**Driverless tow tractor for airport baggage and cargo**

**Who and why**
- A young ground-handling firm wants trains moved around the clock without drivers. Its launch airport needs the first ten tractors within nine months.
- It must also be drivable by a person, with a trainer beside, in a closed, heated cab.

**Work**
- Tow 40 t on level apron and over short 3 % ramps; hold the parked train on them without power.
- 2.2 m/s empty, 1.5 m/s with the full train.
- Stop the full train within 3 m from 1.5 m/s on level, dry ground.
- Two hours of full-load hauling between charges.
- Drive class 80 V, 30 kW, as in the rest of the fleet.

**Must fit**
- Drawbar eyes: ISO 1102, 50 mm, 380 mm above ground, 30 kN peak pull. Couples unaided, and by hand without power.
- Charging arm on the right: two upright-stacked contacts, 195 x 45 mm, 120 mm apart, their middle about 540 mm high.
- At most 3.7 m long, 2.1 m wide and 2.8 m high, everything included.
- Outer turning radius at most 4.5 m.
- At most 6,500 kg, for the baggage hall's floor.

**Surroundings and rules**
- Outdoors all year; electrics to IP54.
- Driverless truck safety to ISO 3691-4.

**Volume and money**
- 60 a year.
- Build cost below €120,000; tooling below €30,000.

**Who makes it**
- A special-vehicle builder with welding, machining, sheet and tube work, paint and assembly. Its suppliers cover castings, forgings, gears, heat treatment, plastics, rubber, glass, hydraulics and electronics.

**Design reasoning**

**What 40 t asks of the wheels**

I take 5.6 t for the tractor and 2 % rolling resistance.

- Level: 45.6 t x 9.81 x 0.02 = 8.9 kN, or 13.4 kW at 1.5 m/s.
- 3 % ramp: another 13.4 kN, so 22.4 kN in all.
- At a grip of 0.6, the driven wheels must carry 22.4 / 0.6 = 37 kN.

So grip sets the layout. The tractor has to be heavy, mostly at the back, yet stay below 6,500 kg.

**Choices that shape the tractor**

| Question | Chosen | Rejected, and why |
|---|---|---|
| Grip | Rear drive under ballast | All-wheel drive could weigh 3.8 t, but needs a steered driving axle |
| Ballast | Steel slabs, 835 kg | The 108 litre bay holds 260 kg of concrete; cast iron gives 780 kg and needs a pattern |
| Frame | Main plates of 40 to 50 mm, which are also weight | At 10 mm the heavy plates lose about 1.3 t: as ballast, 165 litres of steel, more than the bay holds |
| Drive | One motor, reducer with differential | Two wheel motors need two inverters and two parking brakes |
| Battery | Lithium iron phosphate | Lead-acid does not suit short, fast charges |
| Hood | Vacuum-formed ABS | An injection mould for a 1.5 m hood would break the tooling budget |
| Coupling | Vertical pin in two jaws | A hook puts part of the pull on its latch |

The ballast's middle lies 320 mm behind the rear axle, so 835 kg adds 835 x 2,170 / 1,850 = 980 kg there. I estimate two thirds of the tractor's weight on that axle, 36.6 kN. On the ramp the drawbar adds 19.6 kN x 0.38 / 1.85 = 4 kN. Together that is 40.6 kN against 37. Without the slabs it would be 31 kN.

**Drive axle**

The reducer turns the motor down 6.25 x 4 = 25 to 1. The axle is bolted rigidly under the frame rails; at 2.2 m/s the tyres are spring enough. The front axle has leaf springs with 40 mm of travel each way, to keep all four wheels on the ground.

Each half shaft carries 5.9 kN m at peak. At its 47 mm relief that gives 16 T / (pi d³) = 289 MPa of shear, which calls for hardened 42CrMo4. The hubs run on separate spindles, so the shafts carry no wheel load.

**Does each axis have enough?**

| Axis | Needs | Has |
|---|---|---|
| Drive, level | 8.9 kN | 4,600 N m / 0.345 m = 13.3 kN steady |
| Drive, ramp | 22.4 kN | 11,800 / 0.345 = 34 kN for short spells |
| Parking brake, ramp | 13.4 kN | 400 N m x 25 / 0.345 = 29 kN |
| Steering, straight | 17 kN for about 1 kN m a wheel | 2,155 mm² x 10 MPa = 21.5 kN |
| Steering, full lock | 27 kN | 21.5 kN: short when standing |
| Hitch pin | about 290 N, spring and weight | 1,000 N |

The steering arms lose leverage toward lock: 115 mm when straight, 58 mm at the inner wheel at the end. A larger cylinder would need a larger pump. As drawn, the last degrees are reached only while rolling. That stays open: this cylinder would need 27,000 / 2,155 = 12.5 MPa, so pressure or bore must go up before release, and the pump with it.

**Coupling without a person**

Two funnel plates lead the eye between jaws 90 mm apart. A 37.7 mm pin drops through both. At 30 kN it bends with 30,000 x 115 / 4 = 862 N m, or 164 MPa. Hardened bushes take the pull, so the actuator only lifts. A spring closes the pin. A sprung bolt locks it up or down; with the power off, the bolt is drawn by its knob and a hand lever lifts the pin. Four M20 screws hold the hitch.

**Seeing and stopping**

A lidar on a mast looks over the cab. Two at the front corners and one at the tail look along the body. A safety laser scanner under each end has a 4 m protective field. Scanners, rubber safety edges, stop buttons and radio stop open a two-channel relay without the driving computer.

The front lidars' caps reach 86 mm ahead of the bumper's safety edge and would be struck first. So each wears a safety edge of its own, 20 mm deep round its rim and in one loop with the bumper's. As an edge acts only on contact, I set the front scanner's protective field 1 m to each side of the middle, 116 mm past the caps' edges.

With a grip of 0.6 on all four wheels, the tractor brakes the train at 33 kN / 45.6 t = 0.72 m/s². From 1.5 m/s that takes 1.6 m, plus 0.75 m for half a second of reaction.

**Pieces and processes at 60 a year**

| Pieces | Material | Process | What it asks |
|---|---|---|---|
| Rails, belly, floor, slabs | S235 | Plasma cut, drilled; all but the slabs welded | Flat outlines; axle seats milled, with corner reliefs |
| Walls, body, cab skins | S235, 2 to 12 mm | Laser cut, some bent or rolled | One thickness a piece |
| Cab and door frames | S235 square tube | Sawn, bent | Few radii |
| Axle tubes, flanges, spindles | S355 | Turned, welded | Spigots that centre each joint |
| Hubs | C45 | Turned | Bores from both ends |
| Half shafts, drive flanges | 42CrMo4 | Splines hobbed or broached, hardened | Room for the tools to run out |
| Hood, nose brow | ABS | Vacuum formed | Draft, even wall, rounded edges |
| Lidar caps | Aluminium 6061-T6 | Turned | Round shape |
| Charging plate and bars | Phenolic laminate, copper | Cut, milled | Metal-to-metal clamping |

The cost aim decides this table: flat plate and bar need no patterns, and vacuum moulds serve only the hood and brow. Motor, reducer, brakes, wheels, leaf springs, battery, seats and sensors are bought.

**Power, cables and hoses**

The battery holds 80 V x 600 Ah = 48 kWh and sits between the cab and the front bay. Inverter, pump and computers stand on a tray ahead of it, cooled by two fans. Motor cables run down the left of the battery; most looms and hoses take the right. The roof loom climbs a rear cab post.

**Building and servicing it**

1. Weld and paint the frame; lift the slabs in from below and clamp them with four rods.
2. Bolt up the finished drive axle, then the front axle, wheels and hitch.
3. Fit nose, tray units, battery and controls.
4. Lower the cab onto four rubber pads; hang hood and doors; add the prewired roof rack.

To change the battery, eight screws free the hood with its struts. Unplugged and freed of its own four screws, the battery then lifts straight out.

**Check against the brief**

| Target | Verdict |
|---|---|
| 40 t on level | Met by calculation, except on ice: 8.9 of 13.3 kN |
| 3 % ramps | Missed in wet or icy weather, when trains must keep off them. To be tested in the dry: grip has only 9 % to spare, on an estimated axle load and grip, and motor heat limits the time |
| Holding on the ramp | Met on dry ground by calculation: the brake gives 29 kN and the rear tyres' grip about 20, against 13.4. That is facing downhill, where the train's push lightens the rear: 0.6 x (36.6 - 11.8 x 0.38 / 1.85). Not assured on wet or icy ground, hence the chocks |
| 2.2 and 1.5 m/s | Met on level by calculation: 365 deg/s at the wheels is 2.2 m/s. To be tested on ramps, where 1.5 m/s takes 33.6 kW, above the motor's rating: its maker must first confirm that overload for your longest ramp |
| Stop within 3 m | To be tested; 2.3 m calculated from grip, so the brakes' own torque has yet to be worked out |
| Two hours' hauling | To be tested: 38 kWh usable / (13.4 kW / 0.85 + 1.5 kW for the electrics) = 2.2 h, 2.1 h with the heater |
| 80 V, 30 kW | Met: 80 V battery, and 4,600 N m x 6.37 rad/s = 29 kW steady at the wheels |
| Eye, 30 kN | Eye and height met; 30 kN to be tested on the welded hitch, with 164 MPa calculated in the pin |
| Coupling unaided and by hand | To be tested |
| Charging arm | Met: two contacts of 195 x 45 mm on the right, 120 mm apart, their middle 542 mm high against about 540 |
| Length, width, height | Met: 3.35, 1.85 and 2.54 m over the caps' edges, hitch and mirrors, against 3.7, 2.1 and 2.8 m |
| Turning radius | Met: about 4.0 m over the lidar caps' edges, of 4.5 m allowed |
| 6,500 kg | Met at an estimated 5,600 kg, to be weighed |
| Heated cab for two | Two seats, doors and a heater are drawn. Warmth isn't shown: the heater's output must be worked out against the cab's heat loss before release, and the hauling time with it |
| Outdoors all year, IP54, ISO 3691-4 | To be tested; lithium iron phosphate must not be charged below 0 °C, so the battery's maker has to confirm its heating |
| Ten in nine months, then 60 a year | To be tested; bought units set the pace, and their delivery times and the builder's hours are still to be asked for |
| Cost and tooling | Not costed; plate frame, single drive and vacuum moulds serve them. Parts, working hours and tooling must be priced before release, to show that €120,000 and €30,000 are kept |

Weak spots, both still open:

- A wet or icy ramp can defeat the grip, and the plain differential lets one wheel spin. The train could run away, so the driving computer keeps trains off ramps while your staff have it set to wet or icy, and the handbook forbids them to drivers, which costs ramp work. A train left on any ramp needs chocks under its trailers, and a set comes with each tractor. On ice, the same setting and rule keep trains off the level too until it is gritted: at a grip of 0.1 the tractor brakes with 5.5 kN, and 45.6 t take about 10 m to stop, past the scanner's 4 m.
- Full lock at standstill is short of force until cylinder or pressure is changed as above.

The weather setting, the scanner's field, the handbook's rules and the chocks must be in place before the first tractor is released to your apron. Can your trains take level routes on wet days, and wait on icy ones until the ground is gritted?

design.py (build123d, millimetres) builds the pieces and their assembly, and ends with product, the parts list, where each made piece names the folder of its shop programs. Part 1 of 7:

FILE: design.py
"""Autonomous 40 t tow tractor. The origin is on the floor under the rear axle; x forward, y left, z up."""
from math import acos, atan2, cos, degrees, dist, hypot, pi, radians, sin, tan

from build123d import *

UP, DOWN, FORE, AFT, LEFT, RIGHT = (0, 0, 1), (0, 0, -1), (1, 0, 0), (-1, 0, 0), (0, 1, 0), (0, -1, 0)
SIDES = (-1, 1)  # first copy right, second copy left
CUT = Mode.SUBTRACT
PITCH = {3: 0.5, 4: 0.7, 5: 0.8, 6: 1, 8: 1.25, 10: 1.5, 12: 1.75, 14: 2, 16: 2, 20: 2.5, 24: 3}
CLEAR = {3: 3.4, 4: 4.5, 5: 5.5, 6: 6.6, 8: 9, 10: 11, 12: 13.5, 14: 15.5, 16: 17.5, 20: 22}
CAP_HEAD = {3: (5.5, 2.5), 4: (7, 3), 5: (8.5, 4), 6: (10, 5), 8: (13, 6), 10: (16, 8), 12: (18, 10), 16: (24, 14), 20: (30, 17)}  # across, key
HEX_HEAD = {6: (10, 4, 5.2), 8: (13, 5.3, 6.8), 10: (16, 6.4, 8.4), 12: (18, 7.5, 10.8), 14: (21, 8.8, 12.8), 16: (24, 10, 14.8), 20: (30, 12.5, 18)}  # flats, bolt head, nut
BUTTON_HEAD = {6: (10.5, 3.3, 4), 8: (14, 4.4, 5)}  # across, high, key
LOCK_NUT = {6: 7, 10: 11.4, 12: 14.4, 16: 19.6}  # high, with the nylon ring
EDGE_BREAK = 0.3  # on the cut edges of outside plates, which are too large to tumble: brushed at the bench before coating

# ---- Wheels and axles
WHEELBASE, REAR_R, FRONT_R = 1850, 345, 295
REAR_TYRE, FRONT_TYRE = (485, 708), (50, 230)  # side walls, from the middle plane and from the kingpin
REAR_RIM, FRONT_RIM = (180, 190.5, 222), (118, 127, 149)  # radii of bore, bead seat and flange: 15 and 10 inch rims
REAR_STUDS, FRONT_STUDS = (8, 165.1), (5, 139.7)  # count and circle
STUD_SEAT, STUD_PITCH, STUD_PRESS = {14: 14.5, 12: 12.5}, 1.5, 0.05  # the wheel studs' knurled necks
WHEEL_NUT_FLATS = {14: 19, 12: 18}  # a socket passes between the rear nuts and the hub's nose

# ---- Frame
HALF, HEAVY, WALL = 655, 50, 12  # half width between the sills; heavy plate; cross walls
BELLY_Z, FLOOR_Z, DECK_Z, WAIST_Z = 240, 395, 760, 920
BELLY_TOP = BELLY_Z + HEAVY
REAR_X, SILL_X, HEEL_X, DASH_X, BULKHEAD_X, FRONT_X = -520, (375, 1540), 420, 868, 1480, 2258
SILL_T, REAR_PLATE_Z, TAIL_X, TAIL_T = 40, (260, 620), (-388, -270), 12
RAIL_Y, RAIL_NOTCH, SADDLE_Z = 435, 155, 425
SEAT_STOCK, SEAT_RELIEF, SEAT_HOLES = 3, 28, ((-200, 140), (200, 140))  # the axle's seats are milled; the cutter runs out into reliefs; from the seat: holes by which the rail is screwed down
FRONT_RAIL_Y, FRONT_RAIL_Z, TRAY_Z, TRAY_T = 130, 505, 710, 10  # the tray clears the tyres with a bump stop squeezed and the far damper at its end
FAN, FAN_BORE, FAN_HOLES, FAN_Y, FAN_Z = (120, 38), 114, 105, 285, 778  # two blow in through the front wall
AIR_SLOT, AIR_PITCH, AIR_HALF = (45, 10), 20, 390  # the air leaves by the tray's rear edge
ARCH_X, ARCH_Z, ARCH_LEAN, ARCH_R, STRUT = 282, 752, 22.5, 140, (50, 40, 4)  # front corner of the rear arch
FENDER_R, FENDER_HOLES = 12, [(-452, 360), (140, 820)]
BALLAST_SLABS, BALLAST_HALF, BALLAST_TOP, BALLAST_ROD = 6, 405, 700, 400
SIDE_Y, SIDE_T, SIDE_R, LEDGE_Z, SLOPE, CREASE, CREASE_LEAN = 680, 8, 12, 1040, 6.5, 190, 2
RECESS = [(75, -72), (305, -72), (305, -245), (75, -245)]  # along the ledge and below it
BAR_CHAMFER, BAR_SINK = 2, 18
GUTTER, GUTTER_Z, GUTTER_T, DRAINS = (26, 18, 640), 996, 2, (930, 630)  # width, height, half length; the belly's drain holes lie under its ends
CHARGER_X, CHARGER_Z, CHARGER, BAR, BAR_PITCH = 1238, 542, (375, 205, 12), (195, 45, 10), 120
TERMINAL_FLOAT = 0.6  # under the flange, so that the thickest laminate stays out of the clamp
TERMINAL, TERMINAL_FLANGE, LUG, SPRING_WASHER_T = (20, CHARGER[2] + TERMINAL_FLOAT), (26, 6), (22, 4, 16, 42), 2  # diameter and length; the lug: palm, its thickness, barrel, reach
STOP_PANEL, STOP_WINDOW = (80, 3), 60  # thin sheet for the tail's stop buttons, over windows in the plate

# ---- Nose
NOSE_X, NOSE_R, NOSE_T, NOSE_Z, POST_Y, POST_T, BUMPER_T = 2430, 165, 8, (320, 830), 180, 30, 30
BROW_H, BROW_INSET, SHELL_T, BOND = 37, 30, 5, 0.1
BUMPER_LINE, EDGE_DEPTH, EDGE_LEAD_Y = [(2395, -SIDE_Y - 5), (2468, -580, 60), (2468, 580, 60), (2395, SIDE_Y + 5)], 25, 115  # the bumper's face is a rubber safety edge
SCANNER, SCANNER_EARS, SCANNER_X, SHELF, SHELF_Y = (110, 120), (144, 6), 2262, (130, 180, 12), 430  # width and height; both scan 190 above the ground
LAMP_Y, WORK_LAMP, SIGNAL_LAMP = 280, (672, 148, 135), (515, 148, 100)  # height of the middle, window's width and height
FRONT_CAMERA, RADAR, CAMERA_DROP = (700, 52, 46), (515, 80, 80), 30  # the camera hangs below its stud
HEADLAMP_Y, HEADLAMP_Z = 520, 735
HEADLAMP_WINDOW = [(392, 668, 676), (490, 668, 800), (515, 668, 800), (560, 668, 800), (660, 772, 800)]  # way round the nose, sill, head
LIDAR_D, LIDAR_H, LIDAR_HOLES, LIDAR_ANGLE, LIDAR_OUT, LIDAR_Z, BRACKET_T = 103, 72, 40, 53, 126, 558, 5
LIDAR_PAD, BRACKET_ROWS, BRACKET_SPAN, REAR_LIDAR_Y = (110, 20, 12), (-40, -125), 72, 520  # the pad: width, height, depth at its middle
CAP_EDGE, CAP_LEAD_Y = (107, 16.5, 16, 20), 450  # radius and middle of a corner cap's rim, height and depth of the safety edge round it; where its lead meets the bumper's edge
BROW_POST, BROW_FLOAT, BROW_GAP, PLATE_GAP, PLATE_SCREW, HORN_Z = 18, 3, 1.5, 1, (66, -115), 400  # the brow stands clear of nose and corner plates, and slides on its posts as it warms
PEG_D, PEG_SPAN, PEG_HOLE, TAIL_CAMERA_DIP = 4, 28, 4.2, 45  # two pegs beside its stud aim each lamp and sensor

# ---- Cab
TUBE, TUBE_WALL, HOOP_R, HOOP_Y = 50, 4, 150, 638
PILLAR_X, KINK_Z, LEAN, HOOP_Z, BACK_X, POST_X = 840, 1190, 21, 2005, -378, -125
PAD_T, FOOT_T, FOOT_Y, MOUNT_D, COWL_T, PANEL_T = 8, 8, 570, 16, 3, 2
MOUNT_HOLE, MOUNT_WASHER = 20, (17, 40, 4)  # each cab screw floats 2 in its foot
CAB_IN, CAB_OUT, ROOF_Z = HOOP_Y - TUBE / 2, HOOP_Y + TUBE / 2, HOOP_Z + TUBE / 2
COWL_X, COWL_Z, CAB_Z = 858, 1030, WAIST_Z + PAD_T + FOOT_T
DRIP_EDGE, DRIP_GAP, COWL_SEAL_Z, SQUEEZE = (896, 1025), 5, 1012, 0.2  # the cowl laps over the dash wall and drips into the gutter
SCREEN, REAR_WINDOW, QUARTER_WINDOW = (562, 155, 755), (545, 1275, 1890), (-318, -160, 1065, 1945)
QUARTER_FRAME, DRIP_RAIL, DRIP_END_Z = (18, 3), (14, 8), 1800  # width and thickness; the rail runs over the door and a little way down the pillar
RAIL_Z, GUARD_Z, GUARD_PITCH, GUARD_Y = 1240, 1353, 103, (-295, -100, 100, 295)
DOOR_T, DOOR_TUBE, DOOR_GAP, DOOR_BACK, WINDOW_Z, WINDOW_BACK, WINDOW_RIM, DIVIDER_X = 3, 30, 7, -112, 1235, -75, 32, 240
DOOR_WALL, ARM_D, ARM_SEAT, MIRROR_CHAMFER, SMALL_PLUG = 3, 16, 16.03, 5, 10
DOOR_STOP, STOP_GAP, STOP_STRIP, DOOR_SEAL = (20, 10), 6, (10, 8.5), (16, 12.5)  # the strip is squeezed by 30%, the seal by a fifth
PILLAR_BUSH, BOW_BUSH, SQUARE, LINER_T = 16, 12, 8, 3
DOOR_BOLT, LOCK_CAM, LOCK_CASE = (20, 18, 12), 23, (50, 43, 36)  # the bolt: width, thickness, grip behind the door stop; the case: half length, half height, depth
LOCK_FACE, BOLT_FACE = DOOR_T + DOOR_TUBE + LINER_T, DOOR_T + DOOR_TUBE + STOP_GAP + DOOR_STOP[1] + 0.3  # under the door's outside
WINDOW_TOP, WINDOW_SLIDE, GLASS_T = HOOP_Z - 72, 170, 5
DOOR_Y = CAB_OUT + PANEL_T  # inside of the door's skin
HINGE_X, HINGE_Y, HINGE_Z, DOOR_SWING = 813, 682, (1075, 570), 80
DOOR_WAIST_Z, STAY_PIVOT, STAY_ARM, STAY_Y, STAY_LUG_T = 1050, (680, 585), (300, 22, 5), 618, 12  # the arm: length, width, thickness
STAY_CHANNEL, STAY_SCREW_X, STAY_PIN, STAY_BUFFER = (335, 675, 30, 18), (350, 660), 14, 25  # the channel: start, end, depth, half height
LOCK_X, LOCK_Z, LOCK_TURN, MIRROR_X, MIRROR_Z = -25, 1185, 45, 678, 1135
LOCK_THROW = LOCK_CAM * sin(radians(LOCK_TURN)) + 0.3
WIPER_WRIST, WIPER_SWEEP = (-335, -285), 110  # the blade's tip ends at the top of the glass

# ---- Hood
HOOD_X, HOOD_GAP, HOOD_SWING, HOOD_DRAFT, HOOD_EDGE = 864, 6, 60, 3, 20
HOOD_PLAN = [(0, 640, 34), (690, 640, 400), (1350, 578, 60), (1505, 435, 60)]  # along the rim, half width, corner radius
HOOD_TOP = [(0, 97), (690, 112), (1505, 50)]  # height over the rim
CROWN_H, CROWN_R, CROWN_ROWS = 7, 100, [(28, 340, -0.05), (76, 340, 1), (690, 340, 1), (1250, 215, -0.3)]  # along, half width, share of its height
RIB_Y, RIB, STRAP_T, HANDLE_U, HANDLE_Y, HANDLE_SPAN = 300, 40, 5, 258, 577, 130
LATCH_Z, LATCH_BOLT, LATCH_PULL, STRIKER_D, COWL_LEAF_T = 894, 10, 14, 8, 7
HOOD_SEAL, STRUT_BAR = (12, 45, 1335), (40, 955, 993)  # width, start and end; the root of the strut's foot: depth, bottom and top
STRUT_FOOT, STRUT_U, STRUT_EYE = Vector(1070, 0, 1020), 620, 20  # the struts give 0.8 of the hood's moment when it is shut, and 1.3 when it is open

# ---- Roof rack
RACK_Z, RACK_T, RACK_X, RACK_Y, SKIRT, SKIRT_R = 2097, 3, (-385, 515), 650, (50, 60), 4  # skirts: their angle at the ends and at the sides
EYE_X, EYE_Y, MAST_X, MAST_D, MAST_TOP, MAST_HEAD = (390, -335), 632, -135, 60, 2338, (175, 55)
MAST_PLATE = (170, 660, 8)
MAST_WALL, ANTENNA_THREAD = 5, (15.875, 2.309, 16)  # diameter, pitch and length: 5/8-11, as on survey antennas
CAP_SPACER, GNSS_X, GNSS_Y, GNSS_H, HATCH = 52, 345, 535, 105, (245, 180, 490, 26)

# ---- Drive axle, along it from the middle plane
MOTOR_X, MOTOR_Z, MOTOR_R, REDUCER_HALF, GEAR_ROOM = 165, 555, 124, 110, 85
STAGES, PINIONS = (6.25, 4), ((38, 55), (73, 95))  # ratio of each stage; its pinion's pitch diameter and width: 1,130 MPa on the flanks at rated torque
HALF_SHAFT, SPLINE, SPLINE_PLAY, SOCKET_BORE = 53, (1.5, 34, 25), 0.15, 48.5  # module, teeth, pressure angle
SPLINE_LENGTHS, SHAFT_RELIEF = (62, 37), (47, 14, 6)  # the relief: diameter, length, radius; 290 MPa of shear at the drive's peak, against a yield of 700
DRIVE_FLANGE_T, DRIVE_DOWEL, FLANGE_PIN, AXLE_SPIGOT = 26, (10, 40), (12, 32), (82, 25)  # diameter and length
AXLE_D, AXLE_TUBE, BRAKE_Z, DRUM_Z, REAR_HUB_END = 110, (132, 470), 484, 583, 668
AXLE_WALL, SPINDLE_THREAD, SPINDLE_BORE, HUB_NOSE = 15, (65, 2, 20), 55, 136  # the nose centres drum and wheel
REAR_NUT, REAR_TABS, REAR_KEYWAY = (65, 85, 12, 7, 3), (79, 92, 1.5, 17, 8), (10, 3, 21)  # KM13: thread, outside, width, slot; MB13: body, outside, sheet, tabs, tongue; width, depth, length
CUP_PRESS, BUSH_PRESS, CAP_PRESS = 0.04, 0.05, 0.2  # the cups turn with the hubs, so they sit tight
REAR_INNER, REAR_OUTER, REAR_SEAL = (520, 75, 115, 25), (620, 65, 100, 23), 90  # place, bore, outside, width: 32015 and 32013
STUB_FILLET, CONE_CORNER = 1.5, 2  # at the shoulder of each stub axle: the largest that 32015 and 30208 allow; the corner of their cones, which clears it
SPINDLE_END = REAR_OUTER[0] + REAR_OUTER[3] + 18
SOCKET_FLOOR, SHAFT_FLOAT = 45, 1.5  # in the side gear; the half shaft's play at each end
HALF_SHAFT_ENDS = (SOCKET_FLOOR + SHAFT_FLOAT, REAR_HUB_END + DRIVE_FLANGE_T - SHAFT_FLOAT)

# ---- Front axle and steering
KINGPIN_Y, KINGPIN_D, BUSH_D, BEAM, BEAM_END, EAR_T, KNUCKLE = 370, 35, 41, (70, 100, 6), 280, 30, (40, -49, 38)
FRONT_INNER, FRONT_OUTER = (70, 40, 80, 19.75), (135, 30, 62, 17.25)  # 30208 and 30206
CUP_SHOULDERS = (70, 54)  # bores behind the cups, as 30208 and 30206 ask: they clear the cages, and a drift reaches each cup
KNUCKLE_THREAD, KNUCKLE_END, DIMPLE = (30, 1.5, 15), 165, (-25, 10.5, 3)  # the lock screw's seat in the kingpin: height, diameter, depth
FRONT_NUT, FRONT_TABS, FRONT_KEYWAY = (30, 45, 7, 5, 2), (38, 49, 1.25, 13, 5), (6, 3, 15)  # KM6 and MB6
BUSH_BORE, BUSH_L, KINGPIN_FLOAT, KINGPIN_CAP_T = 35.06, 25, 0.5, 3  # the bore closes to 35.02 as the bush is pressed in
SENSOR_MAGNET = (15, 4)  # diameter and height: short and thick, since it lies on the kingpin's steel
LINK_BEARING, LINK_T, LINK_HOLE, RACE_PRESS = (20, 35, 12, 24), 10, 20.03, 0.03  # GEEM 20: bore, outside, width of race and of ball
FRONT_HUB_START, DISC_Z, FRONT_FLANGE_Z, FRONT_HUB_END = 58, 76, 148, 178
DISC, CALIPER_DEPTH, CALIPER_PLATE_T, CALIPER_LUG, CALIPER_THREAD = (94, 192, 12), 36, 20, (63, 78), 30  # bore, outside, thickness; each half holds pad, pistons and wall; the lugs lie beyond the pads' ends
ARM_TIP, ARM_T, CYLINDER_X, ROD_EYE, STEER_STROKE = (-115, -10), 20, -110, 215, 72  # 43 degrees at the inner wheel, 37 at the outer
TIE_ROD = hypot(ARM_TIP[0] - CYLINDER_X, KINGPIN_Y + ARM_TIP[1] - ROD_EYE)
SPRING_SPAN, SPRING_EYE_Z, SHACKLE, LEAVES, LEAF_T, BUMP, U_BOLT_Y, DAMPER_Y = 640, 445, 90, 9, 8, 40, 33, 230  # the leaves bear 830 MPa in a stop at 0.7 g
SPRING_PLATE_T, CENTRE_HOLES, BUMP_STOP, BUMP_Y = 15, (18, 22), (48, 30), 290  # for the centre bolt's head in the beam and its nut in the plate; the stop's diameter and height
BUMP_SEAT_Z = FRONT_R + BEAM[1] / 2 + EAR_T + BUMP + BUMP_STOP[1]
SHACKLE_BUSH, SHACKLE_SLEEVE = 32, (22, 56)  # the bush's inner tube stands 3 clear of the rail on each side
RAIL_SCREWS = ((60, 70), (560, 70))  # from the bush: holes by which the front rail is screwed down to be bored
DAMPER_SLEEVE, DAMPER_RESERVE, CUSHION = (18, 48), 40, (40, 18, 24)  # the reserve lets the bump stops squeeze; a cushion's diameter, height and spigot
DAMPER_X, DAMPER_Z = (BEAM[0] + DAMPER_SLEEVE[1]) / 2, (BEAM[1] + EAR_T) / 2
DAMPER_TOP = TRAY_Z + CUSHION[1] - FRONT_R - DAMPER_Z  # the stem's shoulder, over the eye

# ---- Hitch
HITCH_X, HITCH_Z, HITCH_PIN, HITCH_LIFT, MOUTH, JAW_T, TOWER_TOP = -640, 380, 38, 135, 45, 25, 410  # the mouth lets an ISO 1102 eye pitch 20 and roll 25 degrees
HITCH_BUSH, LIP_ANGLE, TOWER, HITCH_SPRING = 48, 35, (80, 8), (45, 3.5)  # outside and wall; outside and wire
EYE_SEAT, FUNNEL_ANGLE, FUNNEL_HALF, FUNNEL_T, FUNNEL_Z = 59.5, 27, 130, 30, 18  # 2 over the ISO 1102 eye's radius; the drawbar swings 78 degrees each way
PIN_HEAD, PIN_POINT, PIN_BOLT, BOLT_PLAY = 62, (18, 22), (10, 7, 10), 2.5  # the point: tip and length; the locking bolt: diameter, grip, throw; its play to the head
TOWER_DRAIN = 10  # high: a notch in the tower's foot lets out the rain that comes in by the slot
JAW_TOP = MOUTH + JAW_T
PIN_TOP = JAW_TOP + HITCH_LIFT - PIN_BOLT[0] - 2 * BOLT_PLAY  # the bolt lies over the head when the pin is down, and under it when it is up
LIFT_PIN, LIFT_PIN_Z, LEVER_ARM, LEVER_GRIP, LEVER_T = (12, 70), 148, 130, 280, 12
LEVER_SHOULDER, LEVER_WASHER = 16, (13, 37, 3)  # they leave the lever 1 of end play
LEVER_TILT = atan2(HITCH_LIFT / 2, LEVER_ARM)
LIFT_SLOT = (HITCH_LIFT + 4, LIFT_PIN[0] + 2)  # between centres, and wide
EYE_SENSOR, EYE_SENSOR_X, EYE_SCREW_Z = (20, 40, 66), EYE_SEAT + 4, 25  # depth, width, height: it looks at the eye's rim from between the funnels' seats
HITCH_FLANGE = (160, 100)  # four M20, the usual drawbar coupling flange

# ---- Cab fittings and electrics
SEAT_Y, COLUMN_TILT, COLUMN_T, DASH_Z = 300, 30, 12, 930
PIN_TIGHT, PIN_FREE, ANVIL_WAY = 5.98, 6.02, 14  # reamed for the column's cross pins; punch and anvil reach the servo's hub through its case
PEDAL_X, PEDAL_Y, PEDAL_PIVOT, PEDAL_TRAVEL, HEATER = 690, (55, 165), (-45, 30), 15, (220, 120, 90)
BATTERY, BATTERY_SOCKET = (1187, 520, 1000, 620), (470, 570)  # middle, length, width, height; 20 clear of gutter and bulkhead on its way up
STALK_Z, STALK_REACH = (370, 425), 200  # the column switch, along the column
BOARD, BOARD_HOLES, BOX, BOARD_Z = (150, 100, 1.6), (140, 90), (200, 150, 55), 15
GASKET_T, GASKET_ROOM = 2, 1.6  # the lid seats on four bosses, with its gasket squeezed by a fifth
PLUG_Y, PLUG_Z, ENTRY_HALF = [13 * k - 32.5 for k in range(6)], BOARD_Z + BOARD[2] + 4, 42  # six leads leave by each short edge of the board
SOCKETS = {-1: [(2, -33), (10, -15), (6, 3.5), (16, 26)], 1: [(8, -32), (4, -17), (14, 3), (12, 28.5)]}  # pins and place: no two are alike, so each plug fits one socket
UNITS = {"Inverter": (1670, 400, 250, 260, 120), "Contactor box": (1640, 110, 200, 150, 120), "Converter": (2040, 415, 220, 160, 70),
         "Buffer battery": (2070, 190, 200, 160, 170), "Computer": (2070, -120, 240, 220, 90), "Pump unit": (1700, -450, 300, 160, 170),
         "Brake unit": (1650, -130, 210, 130, 150), "Inertial unit": (WHEELBASE, -60, 60, 60, 35), "Safety relay": (WHEELBASE, 100, 70, 110, 95),
         "Servo contactor": (1862, 490, 70, 80, 75), "Stop receiver": (1720, -282, 100, 60, 45), "Controller box": (2060, -415, *BOX)}  # on the tray: x, y, length, width, height


# ---- Drawing aids
def at(x, y, z, way=UP, across=None):
    """A place whose z axis points the given way."""
    return Plane((x, y, z), x_dir=across, z_dir=way).location


def pair(x, y, z):
    return [Pos(x, s * y, z) for s in SIDES]


def grid(length, width, z=0):
    return [Pos(a * length / 2, b * width / 2, z) for a in SIDES for b in SIDES]


def circle(count, across, z, way=UP, first=0):
    return [Rot(0, 0, first + 360 * k / count) * at(across / 2, 0, z, way, FORE) for k in range(count)]


def on(frames, places):
    """Each of the places in each of the frames."""
    return [f * p for f in frames for p in places]


def sunk(places, depth, turned=False):
    """The places moved into the work; turned round, for a nut on the far side."""
    return [p * Pos(0, 0, -depth) * Rot(180 * turned, 0, 0) for p in places]


def outline(points):
    """A face through the corners (u, v); a third number rounds that corner."""
    spots, runs = [Vector(p[0], p[1]) for p in points], []
    for k, (here, point) in enumerate(zip(spots, points)):
        if len(point) < 3 or not point[2]:
            runs.append([here])
            continue
        back, ahead = (spots[k - 1] - here).normalized(), (spots[(k + 1) % len(spots)] - here).normalized()
        half, r = radians(back.get_angle(ahead)) / 2, point[2]
        runs.append([here + back * (r / tan(half)), here + (back + ahead).normalized() * (r / sin(half) - r), here + ahead * (r / tan(half))])
    edges = []
    for run, following in zip(runs, runs[1:] + runs[:1]):
        if len(run) == 3:
            edges.append(Edge.make_three_point_arc(*run))
        if (run[-1] - following[0]).length > 1e-6:
            edges.append(Edge.make_line(run[-1], following[0]))
    return Face(Wire(edges))


def panel(u0, u1, v0, v1, r=0):
    return outline([(u0, v0, r), (u1, v0, r), (u1, v1, r), (u0, v1, r)])


def both_sides(points):
    """Corners (u, v) and their mirror images in v."""
    return points + [(p[0], -p[1], *p[2:]) for p in reversed(points)]


def beside(points, gap):
    """The line through the corners, moved to its left by gap; each radius keeps its centre."""
    spots, moved = [Vector(p[0], p[1]) for p in points], []
    ways = [(b - a).normalized() for a, b in zip(spots, spots[1:])]
    for here, point, a, b in zip(spots, points, ways[:1] + ways, ways + ways[-1:]):
        there = here + Vector(-a.Y - b.Y, a.X + b.X) * (gap / (1 + a.dot(b)))
        moved.append((there.X, there.Y, *(r - gap * (1 if a.cross(b).Z > 0 else -1) for r in point[2:])))
    return moved


def strip(points, t):
    """The section of a bent sheet: one face runs through the corners, and the metal lies t to its left."""
    return outline(points + beside(points, t)[::-1])


def prism(face, plane, start, end, mode=Mode.ADD):
    return extrude(plane.offset(start) * face, end - start, dir=plane.z_dir, mode=mode)


def block(x0, x1, y0, y1, z0, z1, r=0, mode=Mode.ADD):
    return prism(panel(x0, x1, y0, y1, r), Plane.XY, z0, z1, mode)


def rod(d, start, end, place=Pos(), mode=Mode.ADD):
    with Locations(place * Pos(0, 0, (start + end) / 2)):
        Cylinder(d / 2, abs(end - start), mode=mode)


def spin(profile, mode=Mode.ADD):
    """Revolves the corners (radius, z) about z."""
    return revolve(Plane.XZ * outline(profile), Axis.Z, mode=mode)


def sleeve(bore, outside, start, end, lead=0.5):
    spin([(bore / 2 + lead, start), (outside / 2 - lead, start), (outside / 2, start + lead), (outside / 2, end - lead), (outside / 2 - lead, end),
          (bore / 2 + lead, end), (bore / 2, end - lead), (bore / 2, start + lead)])


def hexagon(flats):
    return outline([(flats / 2 / cos(radians(30)) * cos(radians(60 * k)), flats / 2 / cos(radians(30)) * sin(radians(60 * k))) for k in range(6)])


def tube_section(w, h, wall):
    return Face(panel(-w / 2, w / 2, -h / 2, h / 2, 1.5 * wall).outer_wire(), [panel(wall - w / 2, w / 2 - wall, wall - h / 2, h / 2 - wall, wall / 2).outer_wire()])


def holes(places, d, depth, start=0):
    """Plain holes, from start to start + depth under each place."""
    with Locations(*sunk(places, start + depth / 2)):
        Cylinder(d / 2, depth, mode=CUT)


def tapped(places, d, depth, start=0):
    """Blind tapped holes: the thread at its major diameter, and the tap drill three pitches deeper."""
    core, deep = (d - PITCH.get(d, 2.3)) / 2, depth + 3 * PITCH.get(d, 2.3)
    tool = Solid.revolve(Plane.XZ * outline([(0, 0), (d / 2, 0), (d / 2, -depth), (core, -depth), (core, -deep), (0, -deep - 0.6 * core)]), 360, Axis.Z)
    add([p * tool for p in sunk(places, start)], mode=CUT)


def drilled(places, d, depth):
    """Blind holes that end in the drill's point."""
    tool = Solid.revolve(Plane.XZ * outline([(0, 0), (d / 2, 0), (d / 2, -depth), (0, -depth - 0.3 * d)]), 360, Axis.Z)
    add([p * tool for p in places], mode=CUT)


def break_edges(plate, size):
    """Chamfers a plate's sharp outside edges. Size 0 leaves the blank as it is cut."""
    if not size:
        return
    normals = {}
    for face in plate.faces():
        for edge in face.edges():
            normals.setdefault(edge, []).append(face.normal_at(edge.position_at(0.5)))
    chamfer([edge for edge, ways in normals.items() if ways[0].dot(ways[-1]) < 0.95 and not plate.is_inside(edge.position_at(0.5) + (ways[0] - ways[-1]) * 0.1)], size)


def past_bend(edge, t, r, angle):
    """Where a sheet's top face goes on after it is bent down at the edge."""
    return edge * Pos(0, 0, -t - r) * Rot(-angle, 0, 0) * Pos(0, 0, t + r)


def flange(edge, t, r, angle, shape):
    """Bends a flange down from a sheet. edge: on its top face, x along the edge, y outward. shape: the flat beyond the bend, starting and ending at its root."""
    revolve(edge * (Plane.XZ * panel(shape[0][0], shape[-1][0], -t, 0)), Axis((edge * Pos(0, 0, -t - r)).position, -Plane(edge).x_dir), angle)
    prism(outline(shape), Plane(past_bend(edge, t, r, angle)), -t, 0)


def bent_bar(section, points, plane=Plane.XZ):
    """Sweeps a section along corners (u, v, radius) that lie in a plane."""
    ends = [plane.from_local_coords(p[:2]) for p in (points[0], points[-1])]
    closing = (ends[0] + ends[1]) / 2
    way = Wire([e for e in (plane * outline(points)).edges() if (e.center() - closing).length > 1e-3])
    heading = plane.from_local_coords(points[1][:2]) - ends[0]
    sweep(Plane(ends[0], x_dir=plane.z_dir, z_dir=heading) * section, way)


def disc(d):
    return Face(Wire.make_circle(d / 2))


def sector(r, half):
    tips = [Vector(r, 0).rotate(Axis.Z, a) for a in (-half, 0, half)]
    return Face(Wire([Edge.make_line((0, 0), tips[0]), Edge.make_three_point_arc(*tips), Edge.make_line(tips[2], (0, 0))]))


def spline(socket):
    """The corners of the half shaft's involute spline, or of its socket."""
    module, teeth, angle = SPLINE
    pitch, involute = module * teeth / 2, lambda a: tan(a) - a
    radii = (SOCKET_BORE / 2, pitch, HALF_SHAFT / 2 + 0.2) if socket else (pitch - 1.25 * module, pitch, HALF_SHAFT / 2)
    half = (pi * module / 2 - (0 if socket else SPLINE_PLAY)) / 2 / pitch + involute(radians(angle))
    flank = [(r, half - involute(acos(pitch * cos(radians(angle)) / r))) for r in radii]
    tooth = [(r, -a) for r, a in flank] + flank[::-1]
    return [(r * cos(a + 2 * pi * k / teeth), r * sin(a + 2 * pi * k / teeth)) for k in range(teeth) for r, a in tooth]


def ledge_z(x):
    return LEDGE_Z - (x - DASH_X) * tan(radians(SLOPE))


def arch_x(z):
    return ARCH_X + (ARCH_Z - z) * tan(radians(ARCH_LEAN))


def round_nose(side, way, z):
    """A place on the nose's face, so far round from its middle; z points outward, y up."""
    flat = SIDE_Y - NOSE_R
    turn = max(way - flat, 0) / NOSE_R
    out = (cos(turn), side * sin(turn), 0)
    return at(NOSE_X - NOSE_R + NOSE_R * out[0], side * min(way, flat) + NOSE_R * out[1], z, out, (-out[1], out[0], 0))


# ---- Lines that several pieces follow
SEAT_BOX = [(HEEL_X, BELLY_TOP), (HEEL_X, 400, 32), (HEEL_X - (DECK_Z - 400) * tan(radians(ARCH_LEAN)), DECK_Z, 32), (-443, DECK_Z)]
TAIL_LEAN = atan2(TAIL_X[0] - REAR_X, WAIST_Z - REAR_PLATE_Z[1])
NOSE_LINE = [(FRONT_X + 1, -SIDE_Y), (NOSE_X, -SIDE_Y, NOSE_R), (NOSE_X, SIDE_Y, NOSE_R), (FRONT_X + 1, SIDE_Y)]
SIDE_LINE = [(SIDE_Y, -700), (SIDE_Y, -CREASE, SIDE_R + SIDE_T), (SIDE_Y - CREASE * tan(radians(CREASE_LEAN)), 0, SIDE_R + SIDE_T), (500, 0)]
HOOP = [(PILLAR_X, FLOOR_Z + PAD_T + FOOT_T), (PILLAR_X, KINK_Z, HOOP_R), (PILLAR_X - (HOOP_Z - KINK_Z) * tan(radians(LEAN)), HOOP_Z, HOOP_R), (BACK_X, HOOP_Z)]
COWL = [(COWL_X, COWL_Z), (*beside(HOOP, PILLAR_X - COWL_X)[1][:2], 7), (*beside(HOOP, PILLAR_X - COWL_X)[2][:2], 110), (BACK_X, HOOP_Z + COWL_X - PILLAR_X)]
DOOR_FOOT = [(DOOR_BACK, WAIST_Z + DOOR_GAP), (arch_x(WAIST_Z + DOOR_GAP) + DOOR_GAP, WAIST_Z + DOOR_GAP, ARCH_R + DOOR_GAP),
             (arch_x(FLOOR_Z + DOOR_GAP) + DOOR_GAP, FLOOR_Z + DOOR_GAP, 15), (PILLAR_X - TUBE / 2 - 5, FLOOR_Z + DOOR_GAP)]
BOW_X, DOOR_POST_X = PILLAR_X - TUBE, -78
DOOR_BOW = [(BOW_X, FLOOR_Z + 12), *beside(HOOP, TUBE)[1:3], (DOOR_POST_X - DOOR_TUBE / 2, HOOP_Z - TUBE)]
DOOR_RAIL = [(DOOR_POST_X + DOOR_TUBE / 2, WAIST_Z + DOOR_GAP + 20), beside(DOOR_FOOT, 20)[1], (*beside(DOOR_FOOT, 20)[2][:2], 100), (BOW_X - DOOR_TUBE / 2, FLOOR_Z + DOOR_GAP + 20)]
SEAL_LINE = [*beside(HOOP, (TUBE + DOOR_SEAL[1]) / 2)[:3], (POST_X + TUBE / 2, HOOP_Z - (TUBE + DOOR_SEAL[1]) / 2)]
DRIP_LINE = [(PILLAR_X - (DRIP_END_Z - KINK_Z) * tan(radians(LEAN)), DRIP_END_Z), HOOP[2], (POST_X, HOOP_Z)]
MIRROR_ARM = [(0, 0), (0, 120, 35), (105, 185, 35), (105, 300)]
GRAB_RAIL = [(-70, 0), (-70, 55, 24), (70, 55, 24), (70, 0)]
U_BOLT_TOP = BEAM[1] / 2 + LEAVES * LEAF_T + SPRING_PLATE_T
U_BOLT = [(-BEAM[0] / 2 - 6, U_BOLT_TOP + 18), (-BEAM[0] / 2 - 6, -BEAM[1] / 2 - 6, 15), (BEAM[0] / 2 + 6, -BEAM[1] / 2 - 6, 15), (BEAM[0] / 2 + 6, U_BOLT_TOP + 18)]

# ---- Frames of reference
LEDGE = Pos(DASH_X, 0, LEDGE_Z) * Rot(0, SLOPE, 0)
HOOD = Pos(HOOD_X, 0, ledge_z(HOOD_X)) * Rot(0, SLOPE, 0) * Pos(0, 0, HOOD_GAP)
HOOD_DECK = Pos(0, 0, HOOD_TOP[0][1]) * Rot(0, -degrees(atan2(HOOD_TOP[1][1] - HOOD_TOP[0][1], HOOD_TOP[1][0])), 0)  # in the hood
CROWN = Pos(0, 0, CROWN_H) * HOOD_DECK
HOOD_NOSE = HOOD * Pos(HOOD_TOP[1][0], 0, HOOD_TOP[1][1] - SHELL_T - BOND) * Rot(0, degrees(atan2(HOOD_TOP[1][1] - HOOD_TOP[2][1], HOOD_TOP[2][0] - HOOD_TOP[1][0])), 0)  # under its front slope
LATCH = Pos(FRONT_X - WALL, 0, LATCH_Z)  # on the bolt's axis
CATCH = (HOOD_NOSE.inverse() * LATCH).position
HOOD_AXIS = (HOOD * CROWN * Pos(0, 0, 10)).position
WINDSCREEN = at(COWL[1][0], 0, COWL[1][1], (cos(radians(LEAN)), 0, sin(radians(LEAN))), LEFT)  # x across, y up the slope
TAIL = at(REAR_X, 0, REAR_PLATE_Z[1], (-cos(TAIL_LEAN), 0, sin(TAIL_LEAN)), RIGHT)
REAR = [at(0, 0, REAR_R, (0, s, 0), (-s, 0, 0)) for s in SIDES]  # z outward along the axle, y up
FRONT = [at(WHEELBASE, s * KINGPIN_Y, FRONT_R, (0, s, 0), (-s, 0, 0)) for s in SIDES]
AHEAD = [f * Rot(0, 0, 90 + 90 * s) for f, s in zip(FRONT, SIDES)]  # the same with x forward
AXLE = Pos(WHEELBASE, 0, FRONT_R)
KINGPINS = [AXLE * Pos(0, s * KINGPIN_Y, 0) * Rot(0, 0, 90 - 90 * s) for s in SIDES]  # y outward, z up
MOTOR = at(MOTOR_X, 0, MOTOR_Z, LEFT, FORE)
MOTOR_WAY, GEAR_SPANS = Vector(MOTOR_X, MOTOR_Z - REAR_R), [d * (1 + ratio) / 2 for (d, _), ratio in zip(PINIONS, STAGES)]
GEAR_WAY = MOTOR_WAY.normalized().rotate(Axis.Z, degrees(acos((GEAR_SPANS[1] ** 2 + MOTOR_WAY.length ** 2 - GEAR_SPANS[0] ** 2) / (2 * GEAR_SPANS[1] * MOTOR_WAY.length)))) * GEAR_SPANS[1]
COUNTERSHAFT = at(GEAR_WAY.X, 0, REAR_R + GEAR_WAY.Y, LEFT, FORE)
HITCH = Pos(HITCH_X, 0, HITCH_Z)
ACTUATOR_AT, PIN_LOCK = HITCH * Rot(0, 0, -45), at(0, -TOWER[0] / 2, PIN_TOP + BOLT_PLAY + PIN_BOLT[0] / 2, RIGHT, FORE)
LEVER_LUG = HITCH * at(-TOWER[0] / 2, LEVER_ARM, LIFT_PIN_Z + HITCH_LIFT / 2, AFT, RIGHT)  # at the pivot; x toward the pin, y up
LEVER = LEVER_LUG * Pos(0, 0, LEVER_T) * Rot(0, 0, -degrees(LEVER_TILT))
COLUMN = Pos(735, SEAT_Y, 690) * Rot(0, -COLUMN_TILT, 0)
DASH_FACE = Pos(730, 0, DASH_Z - 40) * Rot(0, -45, 0)
CHARGER_AT = at(CHARGER_X, -SIDE_Y, CHARGER_Z, RIGHT, FORE)
LIDAR_SEATS = [round_nose(s, SIDE_Y - NOSE_R + NOSE_R * radians(LIDAR_ANGLE), LIDAR_Z) for s in SIDES]
BRACKETS = sunk(LIDAR_SEATS, -LIDAR_PAD[2]) + [at(REAR_X, REAR_LIDAR_Y, LIDAR_Z, AFT, RIGHT)]  # the third watches the ground behind
CORNER_LIDARS = on(BRACKETS, [at(0, 0, LIDAR_OUT, LEFT, FORE)])  # z up, on the bracket's arm
MAST = Pos(MAST_X, 0, RACK_Z)
MAST_LIDAR = Pos(MAST_X, 0, MAST_TOP + MAST_HEAD[1])
DOOR_HINGES = [[Pos(HINGE_X, s * HINGE_Y, z) * Rot(90 - 90 * s, 0, 0) for s in SIDES] for z in HINGE_Z]  # y outward
LOCKS = [at(LOCK_X, s * (DOOR_Y + DOOR_T), LOCK_Z, (0, s, 0), FORE) for s in SIDES]
SLIDERS = [Pos(0, s * DOOR_Y, (WINDOW_Z + WINDOW_TOP) / 2) * Rot(90 - 90 * s, 0, 0) for s in SIDES]  # on the skin's inside, y outward
MIRROR_FEET = [at(MIRROR_X, s * (DOOR_Y + DOOR_T), MIRROR_Z, (0, s, 0), (-s, 0, 0)) for s in SIDES]
MIRRORS = [Pos(MIRROR_X, s * (DOOR_Y + DOOR_T + 42), MIRROR_Z) * Rot(0, 0, 90 * s) for s in SIDES]  # x outward
STRUT_PIN = (HOOD * CROWN * Pos(STRUT_U, 0, -SHELL_T - RIB / 2)).position
STRUT_Y, STRUT_WAY = RIB_Y + (RIB + STRUT_EYE) / 2, (STRUT_PIN - STRUT_FOOT).normalized()
STRUT_SHUT = (STRUT_PIN - STRUT_FOOT).length
STRUT_OUT = (HOOD_AXIS + (STRUT_PIN - HOOD_AXIS).rotate(Axis.Y, -HOOD_SWING) - STRUT_FOOT).length - STRUT_SHUT
STRUTS = [at(STRUT_FOOT.X, s * STRUT_Y, STRUT_FOOT.Z, STRUT_WAY, LEFT) for s in SIDES]
STAY_Z = DOOR_WAIST_Z - STAY_CHANNEL[3] - 1 - STAY_ARM[2]  # under the arm


def stay_pin(swing):
    """Where the stay's pin lies along the door, as an x of the shut door."""
    pivot = Vector(STAY_PIVOT[0] - HINGE_X, STAY_PIVOT[1] - HINGE_Y).rotate(Axis.Z, swing)
    return HINGE_X + pivot.X - (STAY_ARM[0] ** 2 - (HINGE_Y + pivot.Y - STAY_Y) ** 2) ** 0.5


STAYS = [at(STAY_PIVOT[0], s * STAY_PIVOT[1], STAY_Z, UP, (stay_pin(0) - STAY_PIVOT[0], s * (STAY_Y - STAY_PIVOT[1]), 0)) for s in SIDES]
CHANNELS = [Pos(0, s * STAY_Y, DOOR_WAIST_Z) for s in SIDES]
SCANNERS = [Pos(SCANNER_X, 0, NOSE_Z[0] - BUMPER_T), Pos(REAR_X - SHELF[0] / 2, SHELF_Y, NOSE_Z[0] - BUMPER_T) * Rot(0, 0, 180)]
FANS = [at(FRONT_X - WALL, s * FAN_Y, FAN_Z, AFT, LEFT) for s in SIDES]

# ---- Where screws and small units sit: each place is the face that bears on the work, z outward
BALLAST_RODS = [at(REAR_X, s * 300, z, AFT) for s in SIDES for z in (330, 560)]
HITCH_SCREWS = on([at(REAR_X - JAW_T, 0, HITCH_Z, AFT, LEFT)], grid(*HITCH_FLANGE))
SADDLE_HOLES = [at(x, 0, 0, DOWN) for x in (-125, -82, 82, 125)]
SADDLES = pair(0, RAIL_Y, REAR_R)
FLANGE_SCREWS, FLANGE_PINS = circle(12, 175, AXLE_TUBE[0], first=15), circle(2, 175, REDUCER_HALF)  # class 12.9: they grip with 10 kN m against 5.9, and the pins take 10 more
MOTOR_SCREWS, PARK_SCREWS = circle(4, 268, REDUCER_HALF + 16, first=7), circle(3, 170, -REDUCER_HALF - 60, DOWN)
BRAKE_SCREWS, DRIVE_SCREWS = circle(12, 145, BRAKE_Z + 6, first=15), circle(12, 115, REAR_HUB_END + DRIVE_FLANGE_T + 3, first=15)  # class 12.9: the backplate is gripped with 8.5 kN m against 4.4
DRIVE_DOWELS = circle(6, 118, REAR_HUB_END)  # coiled pins, which give to the holes' scatter and share the wheel's torque, 17 kN each at its peak
DISC_SCREWS, CALIPER_SCREWS = circle(10, 108, DISC_Z, DOWN, 18), [at(CALIPER_LUG[0], s * CALIPER_LUG[1], KNUCKLE[0] - CALIPER_PLATE_T, DOWN) for s in SIDES]  # of class 12.9
REAR_STUD_HEADS, FRONT_STUD_HEADS = circle(*REAR_STUDS, DRUM_Z - 18, DOWN), circle(*FRONT_STUDS, FRONT_FLANGE_Z - 16, DOWN)
NIPPLE, PEGS = at(BEAM[0] / 2, 0, -BUSH_L / 2, FORE), pair(0, PEG_SPAN / 2, 0)
CYLINDER_SCREWS = on([at(-BEAM[0] / 2 - 35, 0, 0, AFT, LEFT)], grid(110, 104))
SENSOR_SCREWS = [Pos(x, -32, 0) for x in (-22, 22)]
BUMP_STOPS = [at(WHEELBASE, s * BUMP_Y, BUMP_SEAT_Z, DOWN) for s in SIDES]
EYE_SCREWS, EYE_WAY = [at(EYE_SENSOR_X + 7, 0, s * EYE_SCREW_Z, AFT) for s in SIDES], Pos(EYE_SENSOR_X + EYE_SENSOR[0] / 2, 0, 0)
FAN_SCREWS, SCANNER_SCREWS = grid(FAN_HOLES, FAN_HOLES, FAN[1]), [at(0, s * SCANNER_EARS[0] / 2, -SCANNER_EARS[1], DOWN) for s in SIDES]
SPRING_PINS = [(WHEELBASE + SPRING_SPAN / 2, SPRING_EYE_Z), (WHEELBASE - SPRING_SPAN / 2, SPRING_EYE_Z), (WHEELBASE - SPRING_SPAN / 2, SPRING_EYE_Z + SHACKLE)]
SPRING_GRIPS = [HEAVY + 20, SHACKLE_SLEEVE[1] + 20, SHACKLE_SLEEVE[1] + 20]
SPRING_BOLTS, SPRING_NUTS = ([at(x, s * (FRONT_RAIL_Y + t * grip / 2), z, (0, s * t, 0)) for s in SIDES for (x, z), grip in zip(SPRING_PINS, SPRING_GRIPS)] for t in (1, -1))
NOSE_BOLTS = [at(FRONT_X - WALL, 0, z, AFT) for z in (380, 740)]
BUMPER_SCREWS = [at(x, 0, NOSE_Z[0] - BUMPER_T, DOWN) for x in (2325, 2390)]
POSTS = pair(0, POST_Y, 0)
HEADLAMPS = [at(FRONT_X, s * HEADLAMP_Y, HEADLAMP_Z, FORE, LEFT) for s in SIDES]
WORK_LAMPS, SIGNAL_LAMPS = ([at(FRONT_X, s * LAMP_Y, z, FORE, LEFT) for s in SIDES] for z in (WORK_LAMP[0], SIGNAL_LAMP[0]))
NOSE_CAMERA, NOSE_RADAR = (at(FRONT_X, 0, z, FORE, LEFT) for z in (FRONT_CAMERA[0] + CAMERA_DROP, RADAR[0]))
HORN = at(FRONT_X, 0, HORN_Z, FORE, LEFT)
WALL_STUDS = HEADLAMPS + WORK_LAMPS + SIGNAL_LAMPS + [NOSE_CAMERA, NOSE_RADAR, HORN]
NOSE_SONARS = [round_nose(s, way, z) for s in SIDES for way, z in ((412, 545), (695, 715))] + [round_nose(1, 0, 795)]
FENDER_SONARS = [at(-452, s * (HALF + HEAVY), 622, (0, s, 0)) for s in SIDES]
SIDE_CAMERAS = [round_nose(s, 738, 808) for s in SIDES]
BRACKET_SCREWS = [Pos(s * BRACKET_SPAN / 2, y, BRACKET_T) for y in BRACKET_ROWS for s in SIDES]
POST_H = BROW_GAP + BROW_H + PLATE_GAP
CORNER_CAMERAS = pair(2303, 615, NOSE_Z[1] + POST_H + 3)
PLATE_SCREWS, BROW_SCREW = [c * Pos(PLATE_SCREW[0], s * PLATE_SCREW[1], 0) for c, s in zip(CORNER_CAMERAS, SIDES)], Pos(2320, 0, NOSE_Z[1] + BROW_GAP + BROW_H)
SIDE_PLUGS = [(940, 635), (2120, 632), (1280, 895)]
CHARGER_SCREWS = [Pos(a * x, y, CHARGER[2]) for a in SIDES for x, y in ((121, -BAR_PITCH / 2), (148, 0), (121, BAR_PITCH / 2))]
BARS, BAR_SCREWS = [Pos(0, s * BAR_PITCH / 2, CHARGER[2]) for s in SIDES], [Pos(s * 70, 0, BAR[2]) for s in SIDES]
CAB_SCREWS = pair(PILLAR_X, FOOT_Y, FLOOR_Z + PAD_T + FOOT_T) + pair(BACK_X + TUBE / 2 + 25, FOOT_Y, CAB_Z)
LEAF_SCREWS, PILLAR_SCREWS = [at(BOW_X - HINGE_X, DOOR_Y + DOOR_T + 6 - HINGE_Y, z, LEFT) for z in (-38, 0, 38)], [at(PILLAR_X - HINGE_X + 5, CAB_OUT + 6 - HINGE_Y, z, LEFT) for z in (-38, 38)]
MIRROR_SCREWS = [at(0, y, -DOOR_T, DOWN) for y in (-28, 28)]
FOOT_GRUB, MIRROR_GRUBS = Pos(0, 22, 42 + ARM_D / 2 + 20), [at(MIRROR_ARM[-1][0], -s * (ARM_D / 2 + 12), MIRROR_ARM[-1][1] - 12, (0, -s, 0)) for s in SIDES]
RIBS, STRAP_SCREWS = pair(0, RIB_Y, 0), [Pos(u, 0, STRAP_T) for u in (88, 122)]
LATCH_SCREWS, LOCK_SCREWS = [at(-6, s * 28, -48, AFT) for s in SIDES], [at(x, s * 35, -LOCK_FACE - LOCK_CASE[2], DOWN) for x in (-22, 38) for s in SIDES]
COWL_SCREWS = [at(COWL_X - COWL_T - HOOD_AXIS.X, y, -35, AFT) for y in (-18, 18)]  # from the cab: with the struts' feet they free the hood for a change of battery
HOOD_HINGES = pair(HOOD_AXIS.X, RIB_Y, HOOD_AXIS.Z)
HANDLES, HANDLE_SCREWS = on([HOOD_DECK], pair(HANDLE_U, HANDLE_Y, 0)), [at(s * HANDLE_SPAN / 2, 0, -SHELL_T, DOWN) for s in SIDES]
STRUT_FEET, FOOT_SCREWS = pair(DASH_X + WALL, RIB_Y, 0), [at(-WALL, y, STRUT_BAR[2] - 11, AFT) for y in (-10, 10)]
WIPER, WIPER_PIVOTS = WINDSCREEN * Pos(-68, 803, 0), [Pos(s * 27, 0, 0) for s in SIDES]
EYES = [p for x in EYE_X for p in pair(x, EYE_Y, RACK_Z)]
MAST_SCREWS, LIDAR_SCREWS = circle(4, 96, 8, first=45), [Pos(s * LIDAR_HOLES, 0, 0) for s in SIDES]
GNSS_POSTS, RADIOS, BEACON, REAR_LAMP = pair(GNSS_X, GNSS_Y, RACK_Z), pair(-55, 520, RACK_Z), Pos(-175, -415, RACK_Z), Pos(-335, -130, RACK_Z)
JUNCTION = at(60, 0, RACK_Z - RACK_T, DOWN, FORE)
RACK_CAMERAS = [Pos(-70, s * 725, RACK_Z) * Rot(0, 0, 90 * s) for s in SIDES] + [Pos(640, 0, RACK_Z)]
TAIL_LAMPS, TAIL_CAMERA, TAIL_STOPS = on([TAIL], [Pos(s * 530, 230, 0) for s in SIDES]), TAIL * Pos(-240, 240, 0), on([TAIL], [Pos(s * 380, 210, STOP_PANEL[1]) for s in SIDES])

SEATS, SEAT_SCREWS = pair(20, SEAT_Y, DECK_Z), grid(300, 490, 8)
PEDALS, PEDAL_SCREWS = [Pos(PEDAL_X, y, FLOOR_Z) for y in PEDAL_Y], [Pos(-75, y, 8) for y in (-22, 22)]
MASTER_SCREWS, PEDAL_AXIS = [Pos(-100, 0, 8), *pair(145, 31, 8)], at(PEDAL_PIVOT[0], 0, PEDAL_PIVOT[1], RIGHT, FORE)
FLOOR_SCREWS = on(PEDALS[:1], PEDAL_SCREWS) + on(PEDALS[1:], MASTER_SCREWS)
HEATER_AT, HEATER_SCREWS = at(DASH_X, -10, 790, AFT, RIGHT), [Pos(s * (HEATER[0] / 2 + 12), -25, 3) for s in SIDES]
BRACKET_BOLTS = [at(DASH_X - COLUMN_T, SEAT_Y + y, 825, AFT) for y in (-45, 45)]
SERVO_SCREWS, ACTUATOR_SCREWS = grid(84, 84, 10), circle(4, 110, TOWER_TOP + 10, first=45)
COLUMN_PIN, WHEEL_PIN, COLUMN_GRUB = at(-15, 0, 52, AFT), at(-30, 0, 466, AFT), at(-44, 0, 80, AFT)
DASH_SCREWS = [at(DASH_X - 3, y, DASH_Z + 22, AFT) for y in (-450, 0, 450)]
DISPLAY, DASH_STOP, KEY_SWITCH, PARK_SWITCH, RELEASE = (DASH_FACE * Pos(0, y, 0) for y in (30, 470, 170, 400, -150))
STALK_GRUB, STAY_SCREWS = at(-45, 0, sum(STALK_Z) / 2, AFT), [at(x, s * (DOOR_Y - DOOR_TUBE - 8), DOOR_WAIST_Z, (0, -s, 0)) for s in SIDES for x in STAY_SCREW_X]
HEADER_TURN = radians(55)  # from straight ahead: halfway round the header from the windscreen's slope to the roof
HEADER_AXIS = (COWL[2][0] - COWL[2][2] * tan(radians(90 - LEAN) / 2), COWL[2][1] - COWL[2][2])
COWL_PLUG, HEADER_PLUGS = at(COWL_X, 520, 1165, FORE), [WINDSCREEN * Pos(-195, 803, 0), at(HEADER_AXIS[0] + COWL[2][2] * cos(HEADER_TURN), 355, HEADER_AXIS[1] + COWL[2][2] * sin(HEADER_TURN), (cos(HEADER_TURN), 0, sin(HEADER_TURN)))]
BATTERY_SCREWS = on([Pos(BATTERY[0], 0, BELLY_TOP)], grid(BATTERY[1] - 80, BATTERY[2] + 36, 10))
WALL_WAYS, TRAY_WAYS, DECK_WAY = [at(FRONT_X, y, 785, FORE) for y in (-400, 0, 400)], pair(1920, 286, TRAY_Z) + [Pos(1785, 0, TRAY_Z)], Pos(-300, 0, DECK_Z)  # cable ways
TAIL_WAY, ROOF_WAY, BRACKET_WAY, RACK_WAYS = TAIL * Pos(-60, 115, 0), Pos(-300, -585, COWL[3][1]), Pos(0, -80, BRACKET_T), pair(GNSS_X, GNSS_Y - 45, RACK_Z)
SKIRT_WAYS = [past_bend(at(RACK_X[1], 0, RACK_Z, UP, RIGHT), RACK_T, SKIRT_R, SKIRT[0]) * Pos(0, 28, 0),
              *[past_bend(at(RACK_CAMERAS[0].position.X, s * RACK_Y, RACK_Z, UP, (s, 0, 0)), RACK_T, SKIRT_R, SKIRT[1]) * Pos(0, 24, 0) for s in SIDES]]
SONAR_WAYS = pair(-400, 560, DECK_Z)
EDGE_WAYS = on(LIDAR_SEATS, [Pos(0, CAP_EDGE[1], 0)])  # behind the corner caps' safety edges
MIRROR_INSIDE, LID_SCREWS = Pos(405, 450, COWL[3][1] - COWL_T - TUBE), grid(BOX[0] - 16, BOX[1] - 16, BOX[2] + GASKET_ROOM + 3)


def unit_at(name):
    return Pos(*UNITS[name][:2], TRAY_Z)


def unit_screws(name):
    """Two screws in the feet of a small unit, four in a large one."""
    length, width = UNITS[name][2:4]
    return grid(length - 30, width + 22, 5) if length > 200 else [Pos(0, s * (width / 2 + 11), 5) for s in SIDES]


UNIT_SCREWS = [unit_at(name) * p for name in UNITS for p in unit_screws(name)]


# ---- Frame: welded plate, drawn in the tractor's own coordinates
def make_belly(edge_break=EDGE_BREAK):
    with BuildPart() as p:
        prism(outline(both_sides([(SILL_X[0], HALF), (SILL_X[1] - 10, HALF), (SILL_X[1] - 10, 590), (BULKHEAD_X, 500)])), Plane.XY, BELLY_Z, BELLY_TOP)
        holes(pair(*DRAINS, BELLY_TOP), 20, HEAVY)
        break_edges(p.part, edge_break)
        tapped(BATTERY_SCREWS, 12, 24, 10)
    return p.part


def make_sill(edge_break=EDGE_BREAK):
    with BuildPart() as p:
        prism(outline([(SILL_X[0], BELLY_Z, 15), (SILL_X[1], BELLY_Z, 30), (SILL_X[1], FLOOR_Z), (SILL_X[0], FLOOR_Z)]), Plane.XZ, -SILL_T / 2, SILL_T / 2)
        break_edges(p.part, edge_break)
    return p.part


def make_cab_floor():  # a duct for the cables is left under it
    with BuildPart() as p:
        block(HEEL_X, DASH_X, -HALF, HALF, FLOOR_Z - HEAVY, FLOOR_Z)
        tapped(CAB_SCREWS[:2], 12, 22, PAD_T + FOOT_T)
        tapped(FLOOR_SCREWS, 8, 16, 8)
    return p.part


def make_rear_rail(edge_break=EDGE_BREAK, stock=0):
    x, under = REAR_X + HEAVY, beside(SEAT_BOX, WALL)
    with BuildPart() as p:
        prism(outline([(x, REAR_PLATE_Z[0]), (-RAIL_NOTCH, REAR_PLATE_Z[0]), (-RAIL_NOTCH, SADDLE_Z - stock), (RAIL_NOTCH, SADDLE_Z - stock), (RAIL_NOTCH, BELLY_TOP),
                       under[0], (*under[1][:2], 60), (*under[2][:2], 60), (-440, DECK_Z - WALL), (x, 690)]), Plane.XZ, -HEAVY / 2, HEAVY / 2)
        holes([at(s * RAIL_NOTCH, HEAVY / 2, SADDLE_Z, LEFT) for s in SIDES], SEAT_RELIEF, HEAVY)
        break_edges(p.part, edge_break)
        tapped(on([Pos(0, 0, SADDLE_Z - stock)], SADDLE_HOLES), 16, 34)
        holes([at(0, HEAVY / 2, REAR_R + 120, LEFT)], 24, HEAVY)  # for the brake pipes
        holes([at(dx, HEAVY / 2, SADDLE_Z + dz, LEFT) for dx, dz in SEAT_HOLES], 8, HEAVY)
    return p.part


def make_rear_plate(edge_break=EDGE_BREAK):
    with BuildPart() as p:
        block(REAR_X, REAR_X + HEAVY, -HALF, HALF, *REAR_PLATE_Z)
        holes(BALLAST_RODS, CLEAR[20], HEAVY)
        holes(HITCH_SCREWS, 20, HEAVY, JAW_T)
        break_edges(p.part, edge_break)
        tapped(on(BRACKETS[2:], BRACKET_SCREWS), 8, 16, BRACKET_T)
    return p.part
